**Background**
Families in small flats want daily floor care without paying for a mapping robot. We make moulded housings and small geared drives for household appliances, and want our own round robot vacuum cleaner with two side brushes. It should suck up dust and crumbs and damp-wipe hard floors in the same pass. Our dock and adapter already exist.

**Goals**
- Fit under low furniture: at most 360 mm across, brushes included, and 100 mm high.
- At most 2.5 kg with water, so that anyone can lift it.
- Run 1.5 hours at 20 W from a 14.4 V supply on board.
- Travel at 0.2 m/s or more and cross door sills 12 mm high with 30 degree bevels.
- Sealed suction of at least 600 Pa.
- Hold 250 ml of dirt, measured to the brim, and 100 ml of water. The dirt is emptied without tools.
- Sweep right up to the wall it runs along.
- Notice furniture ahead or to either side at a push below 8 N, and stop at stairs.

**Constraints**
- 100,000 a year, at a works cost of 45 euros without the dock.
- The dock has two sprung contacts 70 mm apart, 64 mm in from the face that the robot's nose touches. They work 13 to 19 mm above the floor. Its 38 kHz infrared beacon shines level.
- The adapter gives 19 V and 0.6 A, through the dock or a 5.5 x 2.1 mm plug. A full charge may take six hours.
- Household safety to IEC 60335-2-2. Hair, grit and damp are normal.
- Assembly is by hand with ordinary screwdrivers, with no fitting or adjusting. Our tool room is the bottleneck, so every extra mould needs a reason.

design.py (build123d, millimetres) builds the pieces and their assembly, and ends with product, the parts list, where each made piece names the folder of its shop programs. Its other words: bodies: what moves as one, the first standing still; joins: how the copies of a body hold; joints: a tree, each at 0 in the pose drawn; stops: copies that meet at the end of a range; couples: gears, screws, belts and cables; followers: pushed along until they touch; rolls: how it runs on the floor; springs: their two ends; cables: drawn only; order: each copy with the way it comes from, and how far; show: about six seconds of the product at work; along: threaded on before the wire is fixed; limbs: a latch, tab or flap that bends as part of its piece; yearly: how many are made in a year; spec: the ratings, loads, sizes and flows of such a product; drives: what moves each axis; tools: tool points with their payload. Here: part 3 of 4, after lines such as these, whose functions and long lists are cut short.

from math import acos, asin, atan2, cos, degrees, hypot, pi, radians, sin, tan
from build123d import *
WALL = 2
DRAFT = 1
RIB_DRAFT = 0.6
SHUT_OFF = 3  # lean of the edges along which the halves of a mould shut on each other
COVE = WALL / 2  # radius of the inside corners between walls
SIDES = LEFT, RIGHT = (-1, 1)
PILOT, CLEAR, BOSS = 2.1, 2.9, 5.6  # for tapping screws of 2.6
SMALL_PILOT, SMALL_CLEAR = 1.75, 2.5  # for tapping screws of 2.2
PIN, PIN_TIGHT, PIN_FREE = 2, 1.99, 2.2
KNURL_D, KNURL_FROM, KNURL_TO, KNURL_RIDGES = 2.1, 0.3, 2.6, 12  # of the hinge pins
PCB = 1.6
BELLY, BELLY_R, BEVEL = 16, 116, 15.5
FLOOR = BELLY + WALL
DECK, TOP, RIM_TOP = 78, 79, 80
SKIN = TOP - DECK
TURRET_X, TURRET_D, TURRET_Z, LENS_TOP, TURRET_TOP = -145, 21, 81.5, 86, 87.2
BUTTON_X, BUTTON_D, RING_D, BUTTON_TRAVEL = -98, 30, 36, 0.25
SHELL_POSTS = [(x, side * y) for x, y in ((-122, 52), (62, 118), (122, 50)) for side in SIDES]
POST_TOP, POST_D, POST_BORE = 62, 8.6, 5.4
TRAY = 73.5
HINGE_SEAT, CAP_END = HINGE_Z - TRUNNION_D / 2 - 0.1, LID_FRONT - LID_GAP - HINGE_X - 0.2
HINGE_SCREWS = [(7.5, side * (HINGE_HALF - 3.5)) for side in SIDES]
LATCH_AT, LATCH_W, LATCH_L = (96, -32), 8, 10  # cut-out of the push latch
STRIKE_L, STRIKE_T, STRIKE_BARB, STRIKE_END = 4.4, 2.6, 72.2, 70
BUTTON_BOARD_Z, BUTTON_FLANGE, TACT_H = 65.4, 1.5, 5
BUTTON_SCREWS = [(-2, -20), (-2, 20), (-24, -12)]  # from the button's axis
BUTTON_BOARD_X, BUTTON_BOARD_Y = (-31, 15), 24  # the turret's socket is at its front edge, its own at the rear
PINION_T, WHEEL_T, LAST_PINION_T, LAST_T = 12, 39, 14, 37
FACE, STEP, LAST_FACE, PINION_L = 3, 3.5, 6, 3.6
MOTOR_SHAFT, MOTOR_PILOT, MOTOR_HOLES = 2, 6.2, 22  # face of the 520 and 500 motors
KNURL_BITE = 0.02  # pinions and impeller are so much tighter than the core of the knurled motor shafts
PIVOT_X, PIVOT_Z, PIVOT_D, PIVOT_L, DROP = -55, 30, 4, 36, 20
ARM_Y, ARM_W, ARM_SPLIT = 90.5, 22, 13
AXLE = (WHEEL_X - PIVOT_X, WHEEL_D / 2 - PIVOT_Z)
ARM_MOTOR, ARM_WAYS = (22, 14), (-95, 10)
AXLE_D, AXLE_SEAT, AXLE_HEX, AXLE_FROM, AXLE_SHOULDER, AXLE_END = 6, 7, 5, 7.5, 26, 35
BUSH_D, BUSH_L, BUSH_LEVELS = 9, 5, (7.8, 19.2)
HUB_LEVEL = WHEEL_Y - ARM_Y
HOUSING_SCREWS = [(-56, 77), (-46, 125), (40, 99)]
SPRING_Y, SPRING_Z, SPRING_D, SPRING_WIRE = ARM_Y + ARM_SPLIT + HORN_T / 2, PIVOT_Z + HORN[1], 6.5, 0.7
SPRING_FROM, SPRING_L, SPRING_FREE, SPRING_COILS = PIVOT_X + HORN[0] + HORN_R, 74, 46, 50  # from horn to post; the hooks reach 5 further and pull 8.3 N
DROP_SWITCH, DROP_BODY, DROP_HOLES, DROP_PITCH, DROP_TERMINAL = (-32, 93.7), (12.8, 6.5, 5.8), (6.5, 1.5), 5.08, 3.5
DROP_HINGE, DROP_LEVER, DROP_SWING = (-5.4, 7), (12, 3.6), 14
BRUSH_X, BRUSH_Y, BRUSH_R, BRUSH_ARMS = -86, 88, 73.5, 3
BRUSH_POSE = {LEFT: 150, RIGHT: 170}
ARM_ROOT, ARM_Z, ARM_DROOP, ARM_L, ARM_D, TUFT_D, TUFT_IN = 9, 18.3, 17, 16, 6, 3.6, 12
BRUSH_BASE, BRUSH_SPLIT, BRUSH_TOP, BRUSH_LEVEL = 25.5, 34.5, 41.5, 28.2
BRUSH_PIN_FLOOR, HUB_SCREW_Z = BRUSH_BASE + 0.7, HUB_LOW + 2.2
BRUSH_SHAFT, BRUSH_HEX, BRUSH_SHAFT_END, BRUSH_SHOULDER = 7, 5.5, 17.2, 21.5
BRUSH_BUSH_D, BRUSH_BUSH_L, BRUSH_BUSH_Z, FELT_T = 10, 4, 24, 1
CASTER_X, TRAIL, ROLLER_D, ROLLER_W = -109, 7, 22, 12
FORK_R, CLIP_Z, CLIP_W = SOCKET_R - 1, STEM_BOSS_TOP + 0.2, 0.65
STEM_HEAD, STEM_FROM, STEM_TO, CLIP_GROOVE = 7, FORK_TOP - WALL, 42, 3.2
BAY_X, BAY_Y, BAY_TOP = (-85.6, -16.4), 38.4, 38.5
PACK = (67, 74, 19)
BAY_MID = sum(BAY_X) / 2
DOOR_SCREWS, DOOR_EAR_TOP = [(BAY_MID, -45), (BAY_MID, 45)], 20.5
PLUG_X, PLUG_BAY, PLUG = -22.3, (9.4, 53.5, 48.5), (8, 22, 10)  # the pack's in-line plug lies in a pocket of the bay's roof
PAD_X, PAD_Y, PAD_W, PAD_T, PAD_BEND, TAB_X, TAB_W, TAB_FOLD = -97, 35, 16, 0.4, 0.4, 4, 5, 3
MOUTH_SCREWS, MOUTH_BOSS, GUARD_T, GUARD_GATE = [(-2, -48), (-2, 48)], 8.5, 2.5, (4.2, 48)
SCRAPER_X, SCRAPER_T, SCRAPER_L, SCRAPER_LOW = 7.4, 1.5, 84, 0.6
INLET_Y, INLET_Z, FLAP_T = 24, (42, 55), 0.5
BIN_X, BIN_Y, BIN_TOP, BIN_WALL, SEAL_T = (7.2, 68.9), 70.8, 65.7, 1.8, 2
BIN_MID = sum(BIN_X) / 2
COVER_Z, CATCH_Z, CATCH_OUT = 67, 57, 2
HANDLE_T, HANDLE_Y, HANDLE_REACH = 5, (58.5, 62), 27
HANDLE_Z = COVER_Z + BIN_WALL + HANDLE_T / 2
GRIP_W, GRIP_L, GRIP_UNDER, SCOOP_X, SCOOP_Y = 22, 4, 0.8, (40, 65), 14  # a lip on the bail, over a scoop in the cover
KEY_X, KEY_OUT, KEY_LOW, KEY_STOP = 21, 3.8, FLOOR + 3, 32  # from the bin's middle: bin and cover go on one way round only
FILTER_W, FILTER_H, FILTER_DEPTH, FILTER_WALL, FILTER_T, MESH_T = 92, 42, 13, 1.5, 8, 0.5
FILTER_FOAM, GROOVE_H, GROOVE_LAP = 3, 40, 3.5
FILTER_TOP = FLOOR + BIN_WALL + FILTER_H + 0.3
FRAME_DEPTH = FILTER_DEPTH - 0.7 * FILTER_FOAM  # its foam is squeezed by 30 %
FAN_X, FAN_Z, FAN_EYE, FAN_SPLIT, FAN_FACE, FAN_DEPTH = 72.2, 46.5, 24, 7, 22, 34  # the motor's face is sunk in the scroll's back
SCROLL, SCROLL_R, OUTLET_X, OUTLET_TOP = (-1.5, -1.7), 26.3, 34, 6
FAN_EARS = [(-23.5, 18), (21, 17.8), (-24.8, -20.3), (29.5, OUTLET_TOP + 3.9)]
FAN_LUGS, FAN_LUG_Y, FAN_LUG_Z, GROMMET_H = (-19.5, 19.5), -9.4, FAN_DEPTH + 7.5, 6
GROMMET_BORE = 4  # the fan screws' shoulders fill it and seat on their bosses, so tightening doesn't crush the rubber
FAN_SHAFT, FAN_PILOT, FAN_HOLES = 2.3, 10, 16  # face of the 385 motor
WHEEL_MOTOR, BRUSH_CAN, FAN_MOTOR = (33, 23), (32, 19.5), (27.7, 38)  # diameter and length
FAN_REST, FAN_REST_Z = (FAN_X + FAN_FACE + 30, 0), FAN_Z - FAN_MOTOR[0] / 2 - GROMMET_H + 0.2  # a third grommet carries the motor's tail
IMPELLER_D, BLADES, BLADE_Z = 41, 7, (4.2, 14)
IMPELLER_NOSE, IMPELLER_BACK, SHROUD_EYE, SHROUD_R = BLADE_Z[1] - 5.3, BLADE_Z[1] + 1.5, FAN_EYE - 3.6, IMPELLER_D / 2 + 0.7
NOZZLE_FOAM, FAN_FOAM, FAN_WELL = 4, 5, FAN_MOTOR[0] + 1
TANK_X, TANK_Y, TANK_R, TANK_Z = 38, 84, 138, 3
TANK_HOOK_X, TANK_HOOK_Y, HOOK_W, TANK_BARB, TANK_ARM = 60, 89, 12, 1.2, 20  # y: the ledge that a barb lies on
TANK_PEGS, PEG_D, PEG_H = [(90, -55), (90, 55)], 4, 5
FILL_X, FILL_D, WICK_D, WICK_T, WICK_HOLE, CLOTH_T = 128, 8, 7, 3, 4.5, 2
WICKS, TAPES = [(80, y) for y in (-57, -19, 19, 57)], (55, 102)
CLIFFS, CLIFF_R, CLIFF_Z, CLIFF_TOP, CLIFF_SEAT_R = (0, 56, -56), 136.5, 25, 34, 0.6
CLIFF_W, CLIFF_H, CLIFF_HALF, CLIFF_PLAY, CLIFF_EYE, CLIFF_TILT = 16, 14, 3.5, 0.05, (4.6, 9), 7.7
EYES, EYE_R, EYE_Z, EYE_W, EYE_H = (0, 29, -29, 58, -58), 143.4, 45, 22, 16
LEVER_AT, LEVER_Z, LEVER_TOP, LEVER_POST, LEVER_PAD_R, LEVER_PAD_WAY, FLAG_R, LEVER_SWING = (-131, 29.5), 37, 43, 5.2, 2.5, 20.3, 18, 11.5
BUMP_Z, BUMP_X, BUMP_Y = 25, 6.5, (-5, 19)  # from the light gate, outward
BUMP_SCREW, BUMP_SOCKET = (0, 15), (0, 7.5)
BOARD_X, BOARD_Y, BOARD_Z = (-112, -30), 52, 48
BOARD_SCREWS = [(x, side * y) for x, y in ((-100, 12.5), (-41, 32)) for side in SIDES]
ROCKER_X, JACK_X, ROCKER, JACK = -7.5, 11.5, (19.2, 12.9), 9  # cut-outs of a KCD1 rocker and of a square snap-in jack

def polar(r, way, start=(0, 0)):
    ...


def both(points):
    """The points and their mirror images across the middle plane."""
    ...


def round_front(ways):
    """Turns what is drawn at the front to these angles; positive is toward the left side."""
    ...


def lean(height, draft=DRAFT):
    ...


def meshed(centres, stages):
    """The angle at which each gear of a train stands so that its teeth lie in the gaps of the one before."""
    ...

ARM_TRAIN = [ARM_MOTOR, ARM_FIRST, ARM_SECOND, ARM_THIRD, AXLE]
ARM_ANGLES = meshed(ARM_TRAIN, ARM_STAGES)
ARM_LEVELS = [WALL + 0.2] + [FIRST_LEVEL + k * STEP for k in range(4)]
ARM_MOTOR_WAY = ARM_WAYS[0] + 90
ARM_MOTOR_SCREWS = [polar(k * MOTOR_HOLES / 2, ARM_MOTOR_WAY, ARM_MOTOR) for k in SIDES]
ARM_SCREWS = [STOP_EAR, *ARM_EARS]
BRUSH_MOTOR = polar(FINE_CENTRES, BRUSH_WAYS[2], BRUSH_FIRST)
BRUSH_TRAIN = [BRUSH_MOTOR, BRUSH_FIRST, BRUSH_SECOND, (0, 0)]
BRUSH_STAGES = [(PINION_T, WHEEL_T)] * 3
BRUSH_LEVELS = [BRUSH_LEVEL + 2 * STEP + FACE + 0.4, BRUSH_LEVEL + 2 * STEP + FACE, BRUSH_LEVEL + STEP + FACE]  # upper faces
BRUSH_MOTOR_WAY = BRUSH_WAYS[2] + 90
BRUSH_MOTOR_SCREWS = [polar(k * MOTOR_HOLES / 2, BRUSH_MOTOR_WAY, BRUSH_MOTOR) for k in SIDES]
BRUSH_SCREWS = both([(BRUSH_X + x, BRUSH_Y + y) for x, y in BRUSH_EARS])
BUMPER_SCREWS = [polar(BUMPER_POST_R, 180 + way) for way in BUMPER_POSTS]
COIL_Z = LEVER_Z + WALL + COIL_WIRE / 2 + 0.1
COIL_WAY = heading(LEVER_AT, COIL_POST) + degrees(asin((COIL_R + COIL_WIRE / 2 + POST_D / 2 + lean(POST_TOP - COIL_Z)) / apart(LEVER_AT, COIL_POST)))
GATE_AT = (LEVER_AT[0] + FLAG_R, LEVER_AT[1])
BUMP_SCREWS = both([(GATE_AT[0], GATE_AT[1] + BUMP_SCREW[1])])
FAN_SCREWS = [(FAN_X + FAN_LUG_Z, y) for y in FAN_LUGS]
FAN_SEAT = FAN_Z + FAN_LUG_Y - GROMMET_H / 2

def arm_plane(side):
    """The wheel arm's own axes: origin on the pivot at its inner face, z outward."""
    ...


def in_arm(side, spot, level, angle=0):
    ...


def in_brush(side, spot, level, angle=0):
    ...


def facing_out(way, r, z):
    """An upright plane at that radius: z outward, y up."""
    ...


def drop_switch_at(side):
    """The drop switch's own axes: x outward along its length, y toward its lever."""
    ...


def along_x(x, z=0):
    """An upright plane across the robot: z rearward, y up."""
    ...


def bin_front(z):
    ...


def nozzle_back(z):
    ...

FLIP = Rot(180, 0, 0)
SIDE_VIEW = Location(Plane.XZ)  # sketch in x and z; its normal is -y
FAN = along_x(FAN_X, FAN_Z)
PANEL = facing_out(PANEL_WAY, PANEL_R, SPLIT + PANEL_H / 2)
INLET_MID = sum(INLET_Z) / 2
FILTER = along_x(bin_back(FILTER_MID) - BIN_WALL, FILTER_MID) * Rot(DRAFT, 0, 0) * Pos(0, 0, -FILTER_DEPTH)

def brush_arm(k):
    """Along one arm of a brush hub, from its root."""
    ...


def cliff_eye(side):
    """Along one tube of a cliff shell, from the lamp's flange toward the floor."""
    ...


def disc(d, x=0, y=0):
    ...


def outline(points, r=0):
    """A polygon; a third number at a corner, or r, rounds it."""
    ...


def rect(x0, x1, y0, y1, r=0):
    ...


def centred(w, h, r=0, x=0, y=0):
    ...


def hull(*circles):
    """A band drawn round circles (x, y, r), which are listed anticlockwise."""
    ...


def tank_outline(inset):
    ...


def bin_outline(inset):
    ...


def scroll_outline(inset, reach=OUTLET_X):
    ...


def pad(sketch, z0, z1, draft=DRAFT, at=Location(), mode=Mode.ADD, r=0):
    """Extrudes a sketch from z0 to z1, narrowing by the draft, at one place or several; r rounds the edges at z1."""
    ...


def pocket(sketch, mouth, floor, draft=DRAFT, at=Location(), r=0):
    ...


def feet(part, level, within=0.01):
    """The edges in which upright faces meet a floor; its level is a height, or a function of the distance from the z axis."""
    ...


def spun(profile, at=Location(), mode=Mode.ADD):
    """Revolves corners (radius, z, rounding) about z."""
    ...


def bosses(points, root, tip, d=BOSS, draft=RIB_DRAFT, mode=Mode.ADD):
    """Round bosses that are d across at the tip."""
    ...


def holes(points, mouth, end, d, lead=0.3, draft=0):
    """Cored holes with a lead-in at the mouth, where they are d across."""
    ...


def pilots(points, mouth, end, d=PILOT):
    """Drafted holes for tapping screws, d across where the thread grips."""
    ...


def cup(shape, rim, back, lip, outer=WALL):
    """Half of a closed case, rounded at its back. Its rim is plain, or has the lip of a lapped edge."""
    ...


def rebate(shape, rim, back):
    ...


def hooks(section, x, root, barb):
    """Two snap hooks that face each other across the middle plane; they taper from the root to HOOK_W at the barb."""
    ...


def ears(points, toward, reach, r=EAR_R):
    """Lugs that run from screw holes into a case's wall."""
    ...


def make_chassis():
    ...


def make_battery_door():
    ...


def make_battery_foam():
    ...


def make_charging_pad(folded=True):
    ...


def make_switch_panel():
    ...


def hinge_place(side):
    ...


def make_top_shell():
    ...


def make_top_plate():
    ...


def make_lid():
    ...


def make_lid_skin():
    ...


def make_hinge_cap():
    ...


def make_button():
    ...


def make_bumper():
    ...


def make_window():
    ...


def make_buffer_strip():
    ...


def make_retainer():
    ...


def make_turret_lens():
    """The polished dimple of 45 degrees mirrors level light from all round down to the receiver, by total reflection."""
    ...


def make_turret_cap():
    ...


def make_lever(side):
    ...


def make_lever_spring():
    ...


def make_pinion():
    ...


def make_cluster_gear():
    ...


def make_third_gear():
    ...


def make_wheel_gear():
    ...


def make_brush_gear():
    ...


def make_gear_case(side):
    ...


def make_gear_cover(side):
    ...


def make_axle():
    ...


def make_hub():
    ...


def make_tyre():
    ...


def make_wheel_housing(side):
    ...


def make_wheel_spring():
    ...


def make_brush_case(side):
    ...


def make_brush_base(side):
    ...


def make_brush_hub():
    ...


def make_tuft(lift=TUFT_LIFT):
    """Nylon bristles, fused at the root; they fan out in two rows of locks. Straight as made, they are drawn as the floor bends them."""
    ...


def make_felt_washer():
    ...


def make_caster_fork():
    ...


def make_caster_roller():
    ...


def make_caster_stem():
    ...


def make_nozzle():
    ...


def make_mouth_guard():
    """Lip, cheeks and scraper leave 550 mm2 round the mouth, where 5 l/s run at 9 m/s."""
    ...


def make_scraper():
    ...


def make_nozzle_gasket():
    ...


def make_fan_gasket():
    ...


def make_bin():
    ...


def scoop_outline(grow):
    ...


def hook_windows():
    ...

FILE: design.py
def make_bin_cover():
    top, y = COVER_Z + BIN_WALL, BIN_Y + CATCH_OUT + 0.2
    hook = outline([(y, top), (y + 1.6, top), (y + 1.3, CATCH_Z - 3.5), (y + 0.2, CATCH_Z - 3.5), (y - 0.9, CATCH_Z - 0.7), (y - 0.9, CATCH_Z - 0.05), (y - 0.12, CATCH_Z - 0.05)])
    lug = outline([(BIN_MID - 4, top - 0.5), (BIN_MID + 4, top - 0.5), (BIN_MID + 2.2, HANDLE_Z + 2.5, 2), (BIN_MID - 2.2, HANDLE_Z + 2.5, 2)])
    with BuildPart() as p:
        pad(rect(*BIN_X, -y - 1.6, y + 1.6, 4), COVER_Z, top, 0)
        pad(bin_outline(BIN_WALL + 0.2), COVER_Z, COVER_Z - 3)
        pocket(bin_outline(BIN_WALL + 1.6), COVER_Z - 3, COVER_Z)
        pad(scoop_outline(BIN_WALL - 0.1), COVER_Z, FILTER_TOP)  # its floor holds the filter down
        pocket(scoop_outline(0), top, FILTER_TOP + BIN_WALL)
        pad(centred(8, 1.6, 0, BIN_MID - KEY_X, -BIN_Y - KEY_OUT / 2), COVER_Z, COVER_Z - 6)  # the wrong way round, it stands on the bin's key
        add(hook_windows(), mode=Mode.SUBTRACT)
        add(hooks(hook, BIN_MID, top, CATCH_Z - 0.05))
        for side in SIDES:
            pad(lug, side * (HANDLE_Y[1] + 0.3), side * (HANDLE_Y[1] + 3.5), 0, SIDE_VIEW)
        pocket(disc(PIN_FREE, BIN_MID, HANDLE_Z), -BIN_Y, BIN_Y, 0, SIDE_VIEW)
    return p.part


def make_bin_seal():
    with BuildPart() as p:
        pad(bin_outline(0.1), 0, SEAL_T, 0)
        pocket(bin_outline(BIN_WALL + 0.1), 0, SEAL_T, 0)
    return p.part


def grip_outline(grow=0):
    return rect(HANDLE_REACH - 4.5 - GRIP_L - grow, HANDLE_REACH - 1.5, -GRIP_W / 2 - grow, GRIP_W / 2 + grow, 1.5)


def make_bin_handle():
    (y0, y1), reach, h = HANDLE_Y, HANDLE_REACH, HANDLE_T / 2
    with BuildPart() as p:
        for end in (h, -h):
            with BuildPart():
                pad(rect(-12, reach, -y1, y1, 10), 0, end, 2)
                pocket(rect(-20, reach - 4.5, -y0, y0, 6.5), 0, end, 0)
        pocket(rect(-20, 0, -y1 - 1, y1 + 1), -h, h, 0)
        for side in SIDES:
            pad(disc(HANDLE_T - 0.2), side * y0, side * (y1 - 0.1), 0, SIDE_VIEW)
        pad(grip_outline(), GRIP_UNDER, h)
        pocket(disc(PIN_TIGHT), -y1, y1, 0, SIDE_VIEW)
    return p.part


def make_flap():
    with BuildPart() as p:
        pad(centred(2 * INLET_Y + 6, INLET_Z[1] - INLET_Z[0] + 9, 2, 0, 2), 0, FLAP_T, 0)
    return p.part


def filter_outline(inset):
    return centred(FILTER_W - 2 * inset, FILTER_H - 2 * inset, 3 - inset)

def make_filter_frame():
    # two wedges take up the draft of the bin's grooves, and press the foam on as the frame goes home
    thick = lambda y: 0.07 + lean(y + FILTER_H / 2) + lean(y + FILTER_H / 2, RIB_DRAFT)
    low, high = 4 - FILTER_H / 2, FILTER_H / 2 - 3
    wedge = outline([(low, 0.5), (low, -thick(low)), (high, -thick(high)), (high, 0.5)])
    with BuildPart() as p:
        pad(filter_outline(0), FRAME_DEPTH, 0, RIB_DRAFT)
        for side in SIDES:
            pad(wedge, side * (FILTER_W / 2 - GROOVE_LAP), side * (FILTER_W / 2 - 0.6), 0, along_x(0))
        pocket(filter_outline(FILTER_WALL), FRAME_DEPTH, FILTER_WALL, RIB_DRAFT)
        pocket([centred(19, FILTER_H - 9, 2, x) for x in (-32.25, -10.75, 10.75, 32.25)], FILTER_WALL, 0, 0)
    return p.part


def make_filter_gasket():
    with BuildPart() as p:
        pad(filter_outline(0), 0, FILTER_FOAM, 0)
        pocket(centred(FILTER_W - 6.4, FILTER_H - 6.4, 1), 0, FILTER_FOAM, 0)
    return p.part


def make_mesh():
    with BuildPart() as p:
        pad(filter_outline(FILTER_WALL + 0.2), 0, MESH_T, 0)
    return p.part


def make_filter():
    """Pleated paper in a frame that runs all round."""
    w, h, pleats = FILTER_W - 2 * FILTER_WALL, FILTER_H - 2 * FILTER_WALL, 22
    folds = [((w - 4) * (k / (2 * pleats) - 0.5), k % 2 * (FILTER_T - 1.6)) for k in range(2 * pleats + 1)]
    with BuildPart() as p:
        pad(filter_outline(FILTER_WALL + 0.12), 0, FILTER_T, 0)
        pocket(centred(w - 4.2, h - 3), 0, FILTER_T, 0)
        pad(outline(folds + [(x, z + 1.6) for x, z in folds[::-1]]), -h / 2 + 1, h / 2 - 1, 0, SIDE_VIEW)
    return p.part


def fan_ears(r):
    return ears(FAN_EARS, [SCROLL] * 3 + [(FAN_EARS[3][0], -20)], 4.5, r)


def scroll_room(inset):
    return scroll_outline(inset, OUTLET_X + (5 if inset >= WALL else 0))


def past_outlet(back):
    """What lies past the outlet's mouth, which leans from the split to the back of each half."""
    corners = [(OUTLET_X, FAN_SPLIT), (OUTLET_X - lean(abs(back - FAN_SPLIT), SHUT_OFF), back), (2 * OUTLET_X, back), (2 * OUTLET_X, FAN_SPLIT)]
    with BuildPart() as p:
        pad(outline(corners), -2 * SCROLL_R, 2 * SCROLL_R, 0, SIDE_VIEW)
    return p.part


def scroll_half(back, lip):
    with BuildPart() as p:
        cup(scroll_room, FAN_SPLIT, back, lip, 0)
        fillet([e for e in feet(p, back) if (e @ 0.5).X < OUTLET_X - 1], WALL)
        add(past_outlet(back), mode=Mode.SUBTRACT)
    return p.part


def make_fan_cover():
    with BuildPart() as p:
        pad(fan_ears(1), FAN_SPLIT, 0)
        bosses(FAN_EARS, FAN_SPLIT, 0, 4.6)
        pad(disc(FAN_EYE + 2.6), 0, -2, 2)
        pocket(scroll_room(WALL), FAN_SPLIT, WALL / 2)
        add(scroll_half(0, False))
        rebate(scroll_room, FAN_SPLIT, 0)
        holes([(0, 0)], -2, WALL, FAN_EYE)
        pad(centred(FAN_EYE + 1.2, 1.8), -2, 0.3, 0, [Rot(0, 0, turn) for turn in (0, 60, 120)])  # keeps fingers from the impeller when the bin is out
        pilots(FAN_EARS, FAN_SPLIT, 1, SMALL_PILOT)
    return p.part


def make_fan_case():
    with BuildPart() as p:
        pad(fan_ears(3), FAN_SPLIT, FAN_SPLIT + 1.6, 0)
        pocket(scroll_room(WALL), FAN_SPLIT, FAN_DEPTH)
        add(scroll_half(FAN_DEPTH, True))
        pad(disc(FAN_WELL + 2 * WALL), FAN_DEPTH - 1, FAN_FACE - WALL, r=WALL)
        fillet(feet(p, FAN_DEPTH - WALL).filter_by(GeomType.CIRCLE), COVE)
        pocket(disc(FAN_WELL), FAN_DEPTH, FAN_FACE, r=COVE)
        pad([centred(10.4, 2.1, 0, x, FAN_LUG_Y) for x in FAN_LUGS], FAN_DEPTH - 1, FAN_LUG_Z + 4.5, RIB_DRAFT)
        pocket([hull((x, FAN_LUG_Z, 3), (x, FAN_LUG_Z + 10, 3.12)) for x in FAN_LUGS], -FAN_LUG_Y - 2, -FAN_LUG_Y + 2, 0, SIDE_VIEW)
        holes([(0, 0)], FAN_FACE, FAN_FACE - WALL, FAN_PILOT + 0.1)
        holes([(k * FAN_HOLES / 2, 0) for k in SIDES], FAN_FACE, FAN_FACE - WALL, 2.8, 0)
        holes(FAN_EARS, FAN_SPLIT, FAN_SPLIT + 1.6, SMALL_CLEAR, 0)
    return p.part


def make_impeller():
    r, (front, back) = IMPELLER_D / 2, BLADE_Z
    spine = [(10, 0), (15, -36), (r - 0.3, -66)]  # swept back, with an inlet angle near 30 degrees
    with BuildSketch() as blade:
        with BuildLine():
            inner, outer = ([polar(radius - t, way) for radius, way in spine] for t in (2.1, 0))
            ThreePointArc(*inner)
            Line(inner[-1], outer[-1])
            ThreePointArc(*outer[::-1])
            Line(outer[0], inner[0])
        make_face()
    with BuildPart() as p:
        spun([(0, IMPELLER_BACK), (r, IMPELLER_BACK), (r, back), (3.2, back, 1), (2.7, IMPELLER_NOSE), (0, IMPELLER_NOSE)])
        pad(blade.sketch, back, front, 0.9, [Rot(0, 0, k * 360 / BLADES) for k in range(BLADES)])
        holes([(0, 0)], IMPELLER_BACK, front, FAN_SHAFT - KNURL_BITE)
    return p.part


def make_shroud():
    r, eye, z = IMPELLER_D / 2, SHROUD_EYE / 2, BLADE_Z[0]
    with BuildPart() as p:
        spun([(eye, 0.8), (eye + 1.2, 0.8), (eye + 1.3, z - 1.2, 0.4), (SHROUD_R, z - 1.2), (SHROUD_R, z + 0.6), (r - 0.2, z + 0.6), (r - 0.25, z), (eye + 0.1, z, 1.2)])  # its rim centres it on the blades' tips
    return p.part


# ================================================================ water tank
def make_tank():
    """Each hook stands on the free end of a spring arm; a finger presses it in with 6 N."""
    y, rim, root = TANK_HOOK_Y, BELLY - WALL, TANK_HOOK_X + TANK_ARM
    hook = outline([(y - 2.1, TANK_Z), (y - 0.3, TANK_Z), (y - 0.1, FLOOR + 0.05), (y + TANK_BARB, FLOOR + 0.05), (y + TANK_BARB, FLOOR + 0.6), (y - 0.5, FLOOR + 4), (y - 1.7, FLOOR + 4)])
    arm = [(TANK_HOOK_X, y - 2.05), (root, y - 2.05, 1.2), (root, TANK_Y - 1), (root + 2.6, TANK_Y - 1), (root + 2.6, y - 0.3, 3), (TANK_HOOK_X, y - 0.3)]
    with BuildPart() as p:
        pad(tank_outline(0), TANK_Z, rim)
        pad([outline([(c[0], side * c[1], *c[2:]) for c in arm]) for side in SIDES], TANK_Z, rim, RIB_DRAFT)
        pocket(tank_outline(WALL), rim, TANK_Z + WALL, r=COVE)
        add(hooks(hook, TANK_HOOK_X, TANK_Z, FLOOR + 0.05))
        # each wick lies on a ledge; a post of the lid shuts it in, and bulges it through the hole onto the cloth
        bosses(WICKS, TANK_Z, CLOTH_T, WICK_D + 3, 20)
        holes(WICKS, TANK_Z + WALL, TANK_Z, WICK_D - 0.3)
        holes(WICKS, TANK_Z, CLOTH_T, WICK_HOLE, 0)
    return p.part


def make_tank_lid():
    rim, r = BELLY - WALL, PEG_D / 2
    with BuildPart() as p:
        pad(tank_outline(0.2), rim, BELLY, 0)
        pad(tank_outline(WALL + 0.1), rim, rim - 1.5, 2)
        pocket(tank_outline(WALL + 1.4), rim - 1.5, rim, 2)
        bosses(WICKS, rim, CLOTH_T + WICK_T, 3)
        spun([(0, BELLY), (r, BELLY), (r - 0.04, FLOOR + 1), (r - 0.9, BELLY + PEG_H), (0, BELLY + PEG_H)], [Pos(x, y) for x, y in TANK_PEGS])  # these take all side loads
        holes([(FILL_X, 0)], BELLY, rim, FILL_D)
    return p.part


def make_tank_plug():
    r = FILL_D / 2
    with BuildPart() as p:
        spun([(0, 1.4), (r + 2, 1.4, 0.5), (r + 2, 0), (r + 0.2, 0), (r + 0.2, -3), (r - 0.4, -4), (r - 1.8, -4), (r - 1.8, 0), (0, 0)])
        holes([(0, 0)], 0, 1.4, 0.6, 0)  # lets air in as the wicks draw the water
    return p.part


def make_wick():
    # drawn flat, without the bulge that the lid's post gives it
    with BuildPart() as p:
        pad(disc(WICK_D), 0, WICK_T, 0)
    return p.part


def make_cloth():
    # drawn with its pile pressed flat on the floor
    with BuildPart() as p:
        pad(tank_outline(-1), 0, CLOTH_T, 0)
    return p.part


# ================================================================ sensors and boards
def cliff_tubes():
    """The two light tubes, each with a groove for its lamp's flange."""
    with BuildPart() as p:
        for d, start, end in ((3.1, -8, 14), (3.9, -0.05, 1.05)):
            pad(disc(d), start, end, 0, [cliff_eye(side) for side in SIDES])
    return p.part


def make_cliff_shell():
    with BuildPart() as p:
        pad(rect(-CLIFF_W / 2 + CLIFF_PLAY, CLIFF_W / 2 - CLIFF_PLAY, 0, CLIFF_H, COVE + 0.2), 0, CLIFF_HALF - CLIFF_PLAY, r=COVE)
        add(cliff_tubes(), mode=Mode.SUBTRACT)
        pad(disc(1.5, 1.3, CLIFF_H - 2.5), 0, -2, 0)
        holes([(-1.3, CLIFF_H - 2.5)], 0, 2.3, 1.46, 0.2)
    return p.part


def make_cliff_lens():
    with BuildPart() as p:
        pad(centred(2 * CLIFF_HALF - 1.5 * CLIFF_SEAT_R, CLIFF_W - 1.5 * CLIFF_SEAT_R, 0.6), 0, SKIN, 0)
    return p.part


def make_board(shape, screws=(), d=CLEAR):
    with BuildPart() as p:
        pad(shape, 0, PCB, 0)
        if screws:
            holes(screws, 0, PCB, d, 0)
    return p.part


def make_main_board():
    return make_board(rect(*BOARD_X, -BOARD_Y, BOARD_Y, 3), BOARD_SCREWS)


def make_button_board():
    return make_board(rect(*BUTTON_BOARD_X, -BUTTON_BOARD_Y, BUTTON_BOARD_Y, 2), BUTTON_SCREWS, SMALL_CLEAR)


def make_proximity_board():
    return make_board(rect(-EYE_W / 2, EYE_W / 2, 0, EYE_H, 1))


def make_bump_board():
    return make_board(rect(-BUMP_X, BUMP_X, *BUMP_Y, 3), [BUMP_SCREW], SMALL_CLEAR)


# ================================================================ bought parts
def cross_recess(top, d):
    pocket([centred(d, d / 4), centred(d / 4, d)], top, top - 0.45 * d, 10)


def make_tapping_screw(d, length, flange=0, shoulder=None):
    """shoulder: diameter and length of a plain step under the head."""
    head, high = 0.95 * d, 0.83 * d
    neck = [(d / 2, -shoulder[1]), (shoulder[0] / 2, -shoulder[1]), (shoulder[0] / 2, 0)] if shoulder else [(d / 2, 0)]
    collar = [(flange / 2, 0), (flange / 2, 0.6), (head, 0.6)] if flange else [(head, 0)]
    with BuildPart() as p:
        spun([(0, -length), (0.1 * d, -length), (d / 2, 0.8 * d - length), *neck, *collar, (head, 0.58 * high), (0.63 * d, high), (0, high)])
        cross_recess(high, d)
    return p.part


def make_machine_screw(d, length):
    head, high = min(d, 2.8), {2.5: 2.1, 3: 2.4}[d]
    with BuildPart() as p:
        spun([(0, -length), (d / 2 - 0.3, -length), (d / 2, 0.3 - length), (d / 2, 0), (head, 0), (head, 0.45 * high), (0.58 * d, high), (0, high)])
        cross_recess(high, d)
    return p.part


def make_pin(d, length):
    with BuildPart() as p:
        Cylinder(d / 2, length, align=(Align.CENTER, Align.CENTER, Align.MIN))
        chamfer(p.edges().filter_by(GeomType.CIRCLE), d / 10)
    return p.part


def make_hinge_pin(length):
    """A straight knurl at the end that goes in last holds it; the rest is smooth, and is the journal."""
    ridges = [polar(PIN / 2 - 0.02 if k % 2 else KNURL_D / 2, k * 180 / KNURL_RIDGES) for k in range(2 * KNURL_RIDGES)]
    with BuildPart() as p:
        add(make_pin(PIN, length))
        pad(outline(ridges), KNURL_FROM, KNURL_TO, 0)
    return p.part


def make_bush(bore, d, length):
    with BuildPart() as p:
        pad(disc(d), 0, length, 0)
        chamfer(p.edges().filter_by(GeomType.CIRCLE), 0.3)
        holes([(0, 0)], 0, length, bore + 0.02, 0)
    return p.part


def make_clip():
    with BuildPart() as p:
        pad(disc(7), 0, 0.6, 0)
        pocket([disc(CLIP_GROOVE), outline([(0, -1.35), (4, -1.35), (4, 1.35), (0, 1.35)])], 0, 0.6, 0)
    return p.part


def make_motor(d, length, pilot, spacing, shaft, encoder=False):
    """A can motor: its face is at z = 0 and its shaft points to +z."""
    with BuildPart() as p:
        spun([(0, -length), (d / 2, -length, 0.8), (d / 2, 0, 1.2), (pilot / 2, 0), (pilot / 2, 1.9), (0, 1.9)])
        if encoder:
            pad(disc(d - 4), -length - 2.6, -length - 1, 0)
            pad([centred(2, 3, 0, k * 11) for k in SIDES], -length - 1, -length, 0)
            pad(centred(12, 4.5, 0, 0, 10), -length - 2.6, -length - 7, 0)
        else:
            pad([centred(0.5, 2, 0, k * (d / 2 - 4)) for k in SIDES], -length, -length - 3, 0)
        holes([(k * spacing / 2, 0) for k in SIDES], 0, -4, 2.5, 0)
        holes([(0, 0)], 2, -length - 3, shaft + 0.04, 0)
        holes([(0, 0)], -5, 3 - length, d - 9, 0)
    return p.part


def make_rotor(d, length, shaft, reach, encoder=False):
    """Shaft and armature; on a wheel motor, with the encoder's magnet."""
    with BuildPart() as p:
        pad(disc(shaft), -length - (5.5 if encoder else 0), reach, 0)
        pad(disc(d - 10), 3.2 - length, -5.2, 0)
        if encoder:
            pad(disc(13), -length - 5.5, -length - 3.3, 0)
    return p.part


def make_tape():
    with BuildPart() as p:
        pad(centred(16, 140), CLOTH_T, TANK_Z, 0)
    return p.part


def make_drop_switch():
    (length, high, thick), (x, y) = DROP_BODY, DROP_HINGE
    with BuildPart() as p:
        pad([rect(-length / 2, length / 2, 0, high), rect(x - 1, x + 1, high, y + 0.7)], -thick / 2, thick / 2, 0)
        pad([rect(k * DROP_PITCH - 0.2, k * DROP_PITCH + 0.2, -DROP_TERMINAL, 0) for k in (-1, 0, 1)], -0.5, 0.5, 0)
        pocket(rect(x - 1, x + 1, high, y + 1), -DROP_LEVER[1] / 2 - 0.05, DROP_LEVER[1] / 2 + 0.05, 0)
        holes([DROP_HINGE], -thick / 2, thick / 2, 0.86, 0)
        holes([(k * DROP_HOLES[0] / 2, DROP_HOLES[1]) for k in SIDES], -thick / 2, thick / 2, 2, 0)
    return p.part


def make_drop_lever():
    """The lever that works the switch's plunger, from its hinge."""
    with BuildPart() as p:
        pad(rect(0, DROP_LEVER[0], -0.15, 0.15), -DROP_LEVER[1] / 2, DROP_LEVER[1] / 2, 0)
        pad(disc(0.8), -DROP_BODY[2] / 2, DROP_BODY[2] / 2, 0)
    return p.part


def make_plunger(d, z0, z1):
    with BuildPart() as p:
        pad(disc(d), z0, z1, 0)
    return p.part


def make_battery():
    with BuildPart() as p:
        pad(centred(PACK[1], PACK[2], PACK[2] / 2 - 0.5, 0, PACK[2] / 2), -PACK[0] / 2, PACK[0] / 2, 0, along_x(0))
        pad(centred(*PLUG[:2], 0.5, PLUG_X - BAY_MID), PACK[2], PACK[2] + PLUG[2], 0)  # its short lead and mated JST SM plug, as stowed
    return p.part


def make_tact_switch():
    with BuildPart() as p:
        pad(centred(6, 6), 0, 3.5, 0)
        holes([(0, 0)], 3.5, 2, 3.6, 0)
    return p.part


def make_light_gate():
    with BuildPart() as p:
        pad(centred(12, 6), 0, 9, 0)
        pocket(centred(4, 6), 9, 2.5, 0)
    return p.part


def make_receiver():
    with BuildPart() as p:
        pad(centred(6.9, 5.9), -4, -0.4, 0)
        spun([(0, -0.4), (2.2, -0.4), (1.6, 0.9, 1), (0, 0.9)])
    return p.part


def make_lamp():
    with BuildPart() as p:
        spun([(0, 0), (1.9, 0), (1.9, 1), (1.5, 1), (1.5, 5.2, 1.45), (0, 5.2)])
        pad([centred(0.5, 0.5, 0, k * 1.25) for k in SIDES], 0, -4, 0)
    return p.part


def snap_wings(cut_out, width):
    """The two spring wings that hold a panel-mounted part behind its wall."""
    x = cut_out / 2
    wing = [(x - 0.2, -8), (x + 0.4, -WALL - 0.5), (x + 0.4, -WALL - 0.03), (x - 0.2, -WALL - 0.03)]
    pad([outline([(side * a, z) for a, z in wing]) for side in SIDES], -width / 2, width / 2, 0, SIDE_VIEW)


def make_latch():
    with BuildPart() as p:
        pad(centred(LATCH_L - 0.1, LATCH_W - 0.1), -16, 0, 0)
        snap_wings(LATCH_L, 4)
        pad(centred(LATCH_L + 2, LATCH_W + 2), 0, 0.8, 0)
        pocket(centred(STRIKE_L + 1.2, STRIKE_T + 2), 0.8, STRIKE_END - TRAY, 0)
    return p.part


def make_rocker():
    with BuildPart() as p:
        pad(centred(ROCKER[0] - 0.1, ROCKER[1] - 0.1), -11, 0, 0)
        snap_wings(ROCKER[0], 6)
        pad(centred(21, 15), 0, 2, 0)
        pad([centred(0.8, 4.8, 0, k * 3.5) for k in SIDES], -17, -11, 0)
        pad(outline([(-8.3, 2), (8.3, 2), (8.3, 5), (0, 3.2), (-8.3, 3)]), -5, 5, 0, SIDE_VIEW)
    return p.part


def make_jack():
    with BuildPart() as p:
        pad(centred(JACK - 0.1, JACK - 0.1), -9, 0, 0)
        snap_wings(JACK, 4)
        pad(centred(JACK + 2, JACK + 2), 0, 2, 0)
        pad(disc(6.5), -13, -9, 0)
        spun([(1, -7), (2.85, -7), (2.85, 2), (0, 2), (0, 0.5), (1, 0.5)], mode=Mode.SUBTRACT)
    return p.part


def make_grommet():
    h, bore = GROMMET_H, GROMMET_BORE / 2
    with BuildPart() as p:
        spun([(bore, 0), (4.5, 0), (4.5, h / 2 - 0.95), (3, h / 2 - 0.95), (3, h / 2 + 0.95), (4.5, h / 2 + 0.95), (4.5, h), (bore, h)])
    return p.part


# ================================================================ assembly
OUTWARD = {side: 0 if side == RIGHT else 180 for side in SIDES}
FLAP, FLAP_ROOT = along_x(bin_front(INLET_MID) + BIN_WALL, INLET_MID) * Rot(-DRAFT, 0, 0), INLET_Z[1] - INLET_MID + 1


def wheel_motor(side):
    return in_arm(side, ARM_MOTOR, 0, ARM_MOTOR_WAY + 180 - OUTWARD[side])


def brush_motor(side):
    return in_brush(side, BRUSH_MOTOR, BRUSH_TOP, side * BRUSH_MOTOR_WAY) * FLIP


def brush_gear(side, k):
    """Gear k of a brush drive, counted from the pinion."""
    angle = meshed([(x, side * y) for x, y in BRUSH_TRAIN], BRUSH_STAGES)[k]
    return in_brush(side, BRUSH_TRAIN[k], BRUSH_LEVELS[k], angle) * FLIP if k < 3 else in_brush(side, (0, 0), 0, angle)


def brush_hub(side):
    angle = meshed([(x, side * y) for x, y in BRUSH_TRAIN], BRUSH_STAGES)[3]
    pitch = 360 / WHEEL_T
    return in_brush(side, (0, 0), 0, angle + round((BRUSH_POSE[side] - angle) / pitch) * pitch)


def arm_gear(side, k):
    return in_arm(side, ARM_TRAIN[k], ARM_LEVELS[k], ARM_ANGLES[k])


def bump_board(side):
    return Pos(GATE_AT[0], side * GATE_AT[1], BUMP_Z) * Rot(0, 0, OUTWARD[side])


def cliff_module(way):
    return facing_out(way, CLIFF_R, CLIFF_Z)


def spot(place, x=0, y=0, z=0):
    return [round(v, 2) for v in (place * Pos(x, y, z)).position]


def way_of(place, x, y, z):
    return [round(b - a, 3) for a, b in zip(place.position, (place * Pos(x, y, z)).position)]


FAN_MOTOR_AT = FAN * Pos(0, 0, FAN_FACE) * FLIP
BUTTON_BOARD = Pos(BUTTON_X, 0, BUTTON_BOARD_Z)
CASTER = Pos(CASTER_X, 0, 0)
ROLLER_AT = (CASTER_X + TRAIL, 0, ROLLER_D / 2)
ACROSS = Rot(-90, 0, 0)  # z to +y

if __name__ == "__main__":
    screw_8, screw_10, small_screw = make_tapping_screw(2.6, 8), make_tapping_screw(2.6, 10), make_tapping_screw(2.2, 6.5)
    lever_screw, fan_screw = make_tapping_screw(2.6, 8, 11), make_tapping_screw(2.6, 12, 8, (GROMMET_BORE, GROMMET_H))
    motor_screw, axle_screw = make_machine_screw(2.5, 5), make_machine_screw(3, 8)
    pinion, cluster, third_gear, wheel_gear, output_gear = make_pinion(), make_cluster_gear(), make_third_gear(), make_wheel_gear(), make_brush_gear()
    wheel_stator, wheel_rotor = make_motor(*WHEEL_MOTOR, MOTOR_PILOT, MOTOR_HOLES, MOTOR_SHAFT, True), make_rotor(*WHEEL_MOTOR, MOTOR_SHAFT, ARM_LEVELS[0] + PINION_L, True)
    brush_stator, brush_rotor = make_motor(*BRUSH_CAN, MOTOR_PILOT, MOTOR_HOLES, MOTOR_SHAFT), make_rotor(*BRUSH_CAN, MOTOR_SHAFT, BRUSH_TOP - BRUSH_LEVELS[0] + PINION_L)
    axle, hub, tyre, axle_bush, wheel_spring = make_axle(), make_hub(), make_tyre(), make_bush(AXLE_D, BUSH_D, BUSH_L), make_wheel_spring()
    gear_pin, brush_pin, pivot_pin, handle_pin = make_pin(PIN, 20), make_pin(PIN, 14), make_pin(PIVOT_D, PIVOT_L), make_hinge_pin(8)
    drop_switch, drop_lever = make_drop_switch(), make_drop_lever()
    brush, tuft, brush_bush, felt = make_brush_hub(), make_tuft(), make_bush(BRUSH_SHAFT, BRUSH_BUSH_D, BRUSH_BUSH_L), make_felt_washer()
    charging_pad, hinge_cap, lever_spring, grommet, wick = make_charging_pad(), make_hinge_cap(), make_lever_spring(), make_grommet(), make_wick()
    cliff_shell, cliff_lens, lamp, eye_board, gate_board, gate = make_cliff_shell(), make_cliff_lens(), make_lamp(), make_proximity_board(), make_bump_board(), make_light_gate()
    tape = make_tape()
    assembly = Compound(children=[
        Location() * make_chassis(),  # Chassis-1
        Location() * make_top_shell(),  # Top shell-1
        *[Pos(x, y, POST_TOP - WALL) * FLIP * screw_10 for x, y in SHELL_POSTS],  # Shell screw
        Pos(0, 0, DECK) * make_top_plate(),  # Top plate-1
        Location() * make_lid(),  # Lid-1
        Pos(0, 0, DECK) * make_lid_skin(),  # Lid skin-1
        *[hinge_place(side) * hinge_cap for side in SIDES],  # Hinge cap
        *[hinge_place(side) * Pos(x, y, HINGE_SEAT - WALL) * FLIP * small_screw for side in SIDES for x, y in HINGE_SCREWS],  # Hinge screw
        Pos(*LATCH_AT, TRAY) * make_latch(),  # Push latch-1
        Pos(BUTTON_X, 0, 0) * make_button(),  # Button-1
        BUTTON_BOARD * make_button_board(),  # Button board-1
        BUTTON_BOARD * Pos(0, 0, PCB) * make_tact_switch(),  # Tact switch-1
        BUTTON_BOARD * Pos(0, 0, PCB) * make_plunger(3.5, 2 + BUTTON_TRAVEL, TACT_H),  # Tact plunger-1
        *[BUTTON_BOARD * Pos(x, y) * FLIP * small_screw for x, y in BUTTON_SCREWS],  # Button screw
        Location() * make_bumper(),  # Bumper-1
        Location() * make_window(),  # Window-1
        Location() * make_buffer_strip(),  # Buffer strip-1
        Location() * make_retainer(),  # Retainer-1
        *[Pos(x, y, POST_TOP - WALL) * FLIP * screw_10 for x, y in BUMPER_SCREWS],  # Bumper screw
        Pos(TURRET_X, 0, TURRET_Z) * make_turret_lens(),  # Turret lens-1
        Pos(TURRET_X, 0, LENS_TOP) * make_turret_cap(),  # Turret cap-1
        Pos(TURRET_X, 0, TURRET_Z) * make_receiver(),  # Turret receiver-1
        Pos(LEVER_AT[0], -LEVER_AT[1]) * make_lever(LEFT),  # Left lever-1
        Pos(*LEVER_AT) * make_lever(RIGHT),  # Right lever-1
        *[Pos(LEVER_AT[0], side * LEVER_AT[1], COIL_Z) * Rot(0, 0, side * COIL_WAY) * lever_spring for side in SIDES],  # Lever spring
        *[Pos(x, y, LEVER_TOP) * lever_screw for x, y in both([LEVER_AT])],  # Lever screw
        *[bump_board(side) * gate_board for side in SIDES],  # Bump board
        *[bump_board(side) * Pos(0, 0, PCB) * gate for side in SIDES],  # Light gate
        *[Pos(x, y, BUMP_Z + PCB) * small_screw for x, y in BUMP_SCREWS],  # Bump screw
        *[facing_out(way, EYE_R, EYE_Z) * eye_board for way in EYES],  # Proximity board
        *[cliff_module(way) * Rot(0, turn, 0) * cliff_shell for way in CLIFFS for turn in (0, 180)],  # Cliff shell
        *[cliff_module(way) * cliff_eye(LEFT) * lamp for way in CLIFFS],  # Cliff emitter
        *[cliff_module(way) * cliff_eye(RIGHT) * lamp for way in CLIFFS],  # Cliff detector
        *[place * Pos(-CLIFF_R, 0, CLIFF_Z - SKIN) * cliff_lens for place in round_front(CLIFFS)],  # Cliff lens
        Pos(0, 0, BOARD_Z) * make_main_board(),  # Main board-1
        *[Pos(x, y, BOARD_Z + PCB) * screw_8 for x, y in BOARD_SCREWS],  # Board screw
        arm_plane(LEFT) * make_gear_case(LEFT),  # Left gear case-1
        arm_plane(RIGHT) * make_gear_case(RIGHT),  # Right gear case-1
        arm_plane(LEFT) * make_gear_cover(LEFT),  # Left gear cover-1
        arm_plane(RIGHT) * make_gear_cover(RIGHT),  # Right gear cover-1
        *[in_arm(side, at, ARM_SPLIT + WALL) * screw_10 for side in SIDES for at in ARM_SCREWS],  # Case screw
        *[wheel_motor(side) * wheel_stator for side in SIDES],  # Wheel motor
        *[wheel_motor(side) * wheel_rotor for side in SIDES],  # Wheel rotor
        *[in_arm(side, at, WALL) * motor_screw for side in SIDES for at in ARM_MOTOR_SCREWS],  # Motor screw
        *[arm_gear(side, 0) * pinion for side in SIDES],  # Pinion
        *[arm_gear(side, 1) * cluster for side in SIDES],  # First gear
        *[arm_gear(side, 2) * cluster for side in SIDES],  # Second gear
        *[arm_gear(side, 3) * third_gear for side in SIDES],  # Third gear
        *[arm_gear(side, 4) * wheel_gear for side in SIDES],  # Wheel gear
        *[in_arm(side, at, 1) * gear_pin for side in SIDES for at in ARM_TRAIN[1:4]],  # Gear pin
        *[in_arm(side, AXLE, level) * axle_bush for side in SIDES for level in BUSH_LEVELS],  # Axle bush
        *[in_arm(side, AXLE, 0) * axle for side in SIDES],  # Axle
        *[in_arm(side, AXLE, HUB_LEVEL) * hub for side in SIDES],  # Hub
        *[in_arm(side, AXLE, HUB_LEVEL) * tyre for side in SIDES],  # Tyre
        *[in_arm(side, AXLE, AXLE_END + WALL) * axle_screw for side in SIDES],  # Axle screw
        *[in_arm(side, (0, 0), (ARM_W - PIVOT_L) / 2 + 0.2) * pivot_pin for side in SIDES],  # Pivot pin
        Location() * make_wheel_housing(LEFT),  # Left wheel housing-1
        Location() * make_wheel_housing(RIGHT),  # Right wheel housing-1
        *[Pos(x, y, PIVOT_Z + WALL) * screw_8 for x, y in both(HOUSING_SCREWS)],  # Housing screw
        *[Pos(0, side * SPRING_Y, 0) * along_x(SPRING_FROM, SPRING_Z) * wheel_spring for side in SIDES],  # Wheel spring
        *[drop_switch_at(side) * drop_switch for side in SIDES],  # Drop switch
        *[drop_switch_at(side) * Pos(*DROP_HINGE) * Rot(0, 0, DROP_SWING) * drop_lever for side in SIDES],  # Drop plunger
        in_brush(LEFT, (0, 0), 0) * make_brush_case(LEFT),  # Left brush case-1
        in_brush(RIGHT, (0, 0), 0) * make_brush_case(RIGHT),  # Right brush case-1
        in_brush(LEFT, (0, 0), 0) * make_brush_base(LEFT),  # Left brush base-1
        in_brush(RIGHT, (0, 0), 0) * make_brush_base(RIGHT),  # Right brush base-1
        *[Pos(x, y, BRUSH_SPLIT + WALL) * screw_10 for x, y in BRUSH_SCREWS],  # Brush screw
        *[brush_motor(side) * brush_stator for side in SIDES],  # Brush motor
        *[brush_motor(side) * brush_rotor for side in SIDES],  # Brush rotor
        *[in_brush(side, at, BRUSH_TOP - WALL) * FLIP * motor_screw for side in SIDES for at in BRUSH_MOTOR_SCREWS],  # Motor screw
        *[brush_gear(side, 0) * pinion for side in SIDES],  # Pinion
        *[brush_gear(side, 1) * cluster for side in SIDES],  # First gear
        *[brush_gear(side, 2) * cluster for side in SIDES],  # Second gear
        *[brush_hub(side) * output_gear for side in SIDES],  # Brush gear
        *[in_brush(side, at, BRUSH_BASE + 1) * brush_pin for side in SIDES for at in BRUSH_TRAIN[1:3]],  # Brush pin
        *[in_brush(side, (0, 0), BRUSH_BASE + 1) * brush_pin for side in SIDES],  # Brush spindle
        *[in_brush(side, (0, 0), BRUSH_BUSH_Z) * brush_bush for side in SIDES],  # Brush bush
        *[in_brush(side, (0, 0), BRUSH_BUSH_Z - FELT_T) * felt for side in SIDES],  # Felt washer
        *[brush_hub(side) * brush for side in SIDES],  # Brush hub
        *[brush_hub(side) * Pos(0, 0, HUB_SCREW_Z) * FLIP * screw_8 for side in SIDES],  # Hub screw
        *[brush_hub(side) * brush_arm(k) * Pos(0, 0, ARM_L) * tuft for side in SIDES for k in range(BRUSH_ARMS)],  # Tuft
        CASTER * make_caster_fork(),  # Caster fork-1
        CASTER * make_caster_stem(),  # Caster stem-1
        CASTER * Pos(0, 0, CLIP_Z + 0.02) * make_clip(),  # Stem clip-1
        Pos(*ROLLER_AT) * ACROSS * make_caster_roller(),  # Caster roller-1
        Pos(*ROLLER_AT) * Rot(90, 0, 0) * Pos(0, 0, -9) * make_hinge_pin(18),  # Roller pin-1
        Pos(BAY_MID, 0, FLOOR) * make_battery(),  # Battery-1

        Pos(BAY_MID - 4, 0, BAY_TOP - 2) * make_battery_foam(),  # Battery foam-1
        Location() * make_battery_door(),  # Battery door-1
        *[Pos(x, y, DOOR_EAR_TOP - WALL) * FLIP * screw_8 for x, y in DOOR_SCREWS],  # Door screw
        *[Pos(PAD_X, side * PAD_Y, BELLY - PAD_T) * charging_pad for side in SIDES],  # Charging pad
        PANEL * make_switch_panel(),  # Switch panel-1
        PANEL * Pos(ROCKER_X, 0, WALL) * make_rocker(),  # Power switch-1
        PANEL * Pos(JACK_X, 0, WALL) * make_jack(),  # Charge jack-1
        Location() * make_nozzle(),  # Nozzle-1
        Location() * make_mouth_guard(),  # Mouth guard-1
        Pos(SCRAPER_X, 0, 0) * make_scraper(),  # Scraper-1
        *[Pos(x, y, BELLY - GUARD_T) * FLIP * screw_10 for x, y in MOUTH_SCREWS],  # Mouth screw
        along_x(nozzle_back(INLET_MID), INLET_MID) * Rot(-DRAFT, 0, 0) * make_nozzle_gasket(),  # Nozzle gasket-1
        Location() * make_bin(),  # Bin-1
        Location() * make_bin_cover(),  # Bin cover-1
        Pos(0, 0, COVER_Z - SEAL_T) * make_bin_seal(),  # Bin seal-1
        Pos(BIN_MID, 0, HANDLE_Z) * make_bin_handle(),  # Bin handle-1
        *[Pos(BIN_MID, side * HANDLE_Y[1], HANDLE_Z) * Rot(-side * 90, 0, 0) * Pos(0, 0, -4) * handle_pin for side in SIDES],  # Handle pin
        FLAP * make_flap(),  # Inlet flap-1
        FILTER * make_filter_frame(),  # Filter frame-1
        FILTER * Pos(0, 0, FILTER_WALL) * make_mesh(),  # Filter mesh-1
        FILTER * Pos(0, 0, FILTER_WALL + MESH_T) * make_filter(),  # Pleated filter-1
        FILTER * Pos(0, 0, FRAME_DEPTH) * make_filter_gasket(),  # Filter gasket-1
        FAN * Pos(0, 0, -FAN_FOAM) * make_fan_gasket(),  # Fan gasket-1
        FAN * make_fan_cover(),  # Fan cover-1
        FAN * make_fan_case(),  # Fan case-1
        *[FAN * Pos(x, y, FAN_SPLIT + 1.6) * small_screw for x, y in FAN_EARS],  # Scroll screw
        FAN * make_impeller(),  # Impeller-1
        FAN * make_shroud(),  # Impeller shroud-1
        FAN_MOTOR_AT * make_motor(*FAN_MOTOR, FAN_PILOT, FAN_HOLES, FAN_SHAFT),  # Fan motor-1
        FAN_MOTOR_AT * make_rotor(*FAN_MOTOR, FAN_SHAFT, FAN_FACE - IMPELLER_NOSE),  # Fan rotor-1
        *[FAN_MOTOR_AT * Pos(k * FAN_HOLES / 2, 0, WALL) * motor_screw for k in SIDES],  # Motor screw
        *[Pos(x, y, FAN_SEAT) * grommet for x, y in FAN_SCREWS],  # Fan grommet
        Pos(*FAN_REST, FAN_REST_Z) * grommet,  # Fan grommet-3
        *[Pos(x, y, FAN_SEAT + GROMMET_H) * fan_screw for x, y in FAN_SCREWS],  # Fan screw
        Location() * make_tank(),  # Tank-1
        Location() * make_tank_lid(),  # Tank lid-1
        Pos(FILL_X, 0, BELLY) * make_tank_plug(),  # Tank plug-1
        *[Pos(x, y, TANK_Z) * wick for x, y in WICKS],  # Wick
        *[Pos(x, 0, 0) * tape for x in TAPES],  # Cloth fastener
        Location() * make_cloth(),  # Wiping cloth-1
    ])


# ================================================================ product
ORANGE, BLACK, SILVER, WHITE = "#ff5a14 plastic", "#232326 plastic", "#c9c7d3 plastic", "#eeeae0 plastic"
UP, DOWN, REAR, FRONT, Y = [0, 0, 1], [0, 0, -1], [1, 0, 0], [-1, 0, 0], [0, 1, 0]


def made(names, material, finish, **more):
    return {name: {"folder": name.lower().replace(" ", "_"), "material": material, "finish": finish, **more} for name in names.split(", ")}


def bought(names, what, **more):
    return {name: {"bought": what, **more} for name in names.split(", ")}


def copies(name, count, first=1):
    return [f"{name}-{k}" for k in range(first, first + count)]


def motor(name, rotor, what, grams, spacing):
    tapped = [{"male": False, "d": 2.5, "pitch": 0.45, "from": [k * spacing / 2, 0, 0], "to": [k * spacing / 2, 0, -4]} for k in SIDES]
    return {name: {"bought": what, "finish": "zinc steel", "grams": 0.7 * grams, "threads": tapped}, rotor: {"bought": what, "finish": "steel", "grams": 0.3 * grams}}


def flanged(length, shoulder=None):
    step, start = (f", with shoulder {shoulder[0]} x {shoulder[1]}", -shoulder[1]) if shoulder else ("", 0)
    return dict(what=f"washer-head tapping screw 2.6 x {length}{step}", material="steel", finish="zinc steel", threads=[{"male": True, "d": 2.6, "pitch": -1.1, "from": [0, 0, start], "to": [0, 0, -length]}])


def put(what, way=None, travel=30):
    return {"put": [what] if isinstance(what, str) else what, **({"from": list(way), "travel": travel} if way else {})}


def group(name, way, travel, *steps):
    return [{"group": name, "steps": [s for step in steps for s in (step if isinstance(step, list) else [step])]}, put(f"@{name}", way, travel)]


def hinge(name, on, at, axis, **more):
    return {"name": name, "type": "hinge", "on": on, "moves": name, "at": list(at), "axis": axis, **more}


def slide(name, on, at, axis, travel, **more):
    return {"name": name, "type": "slide", "on": on, "moves": name, "at": list(at), "axis": axis, "range": [0, travel], **more}
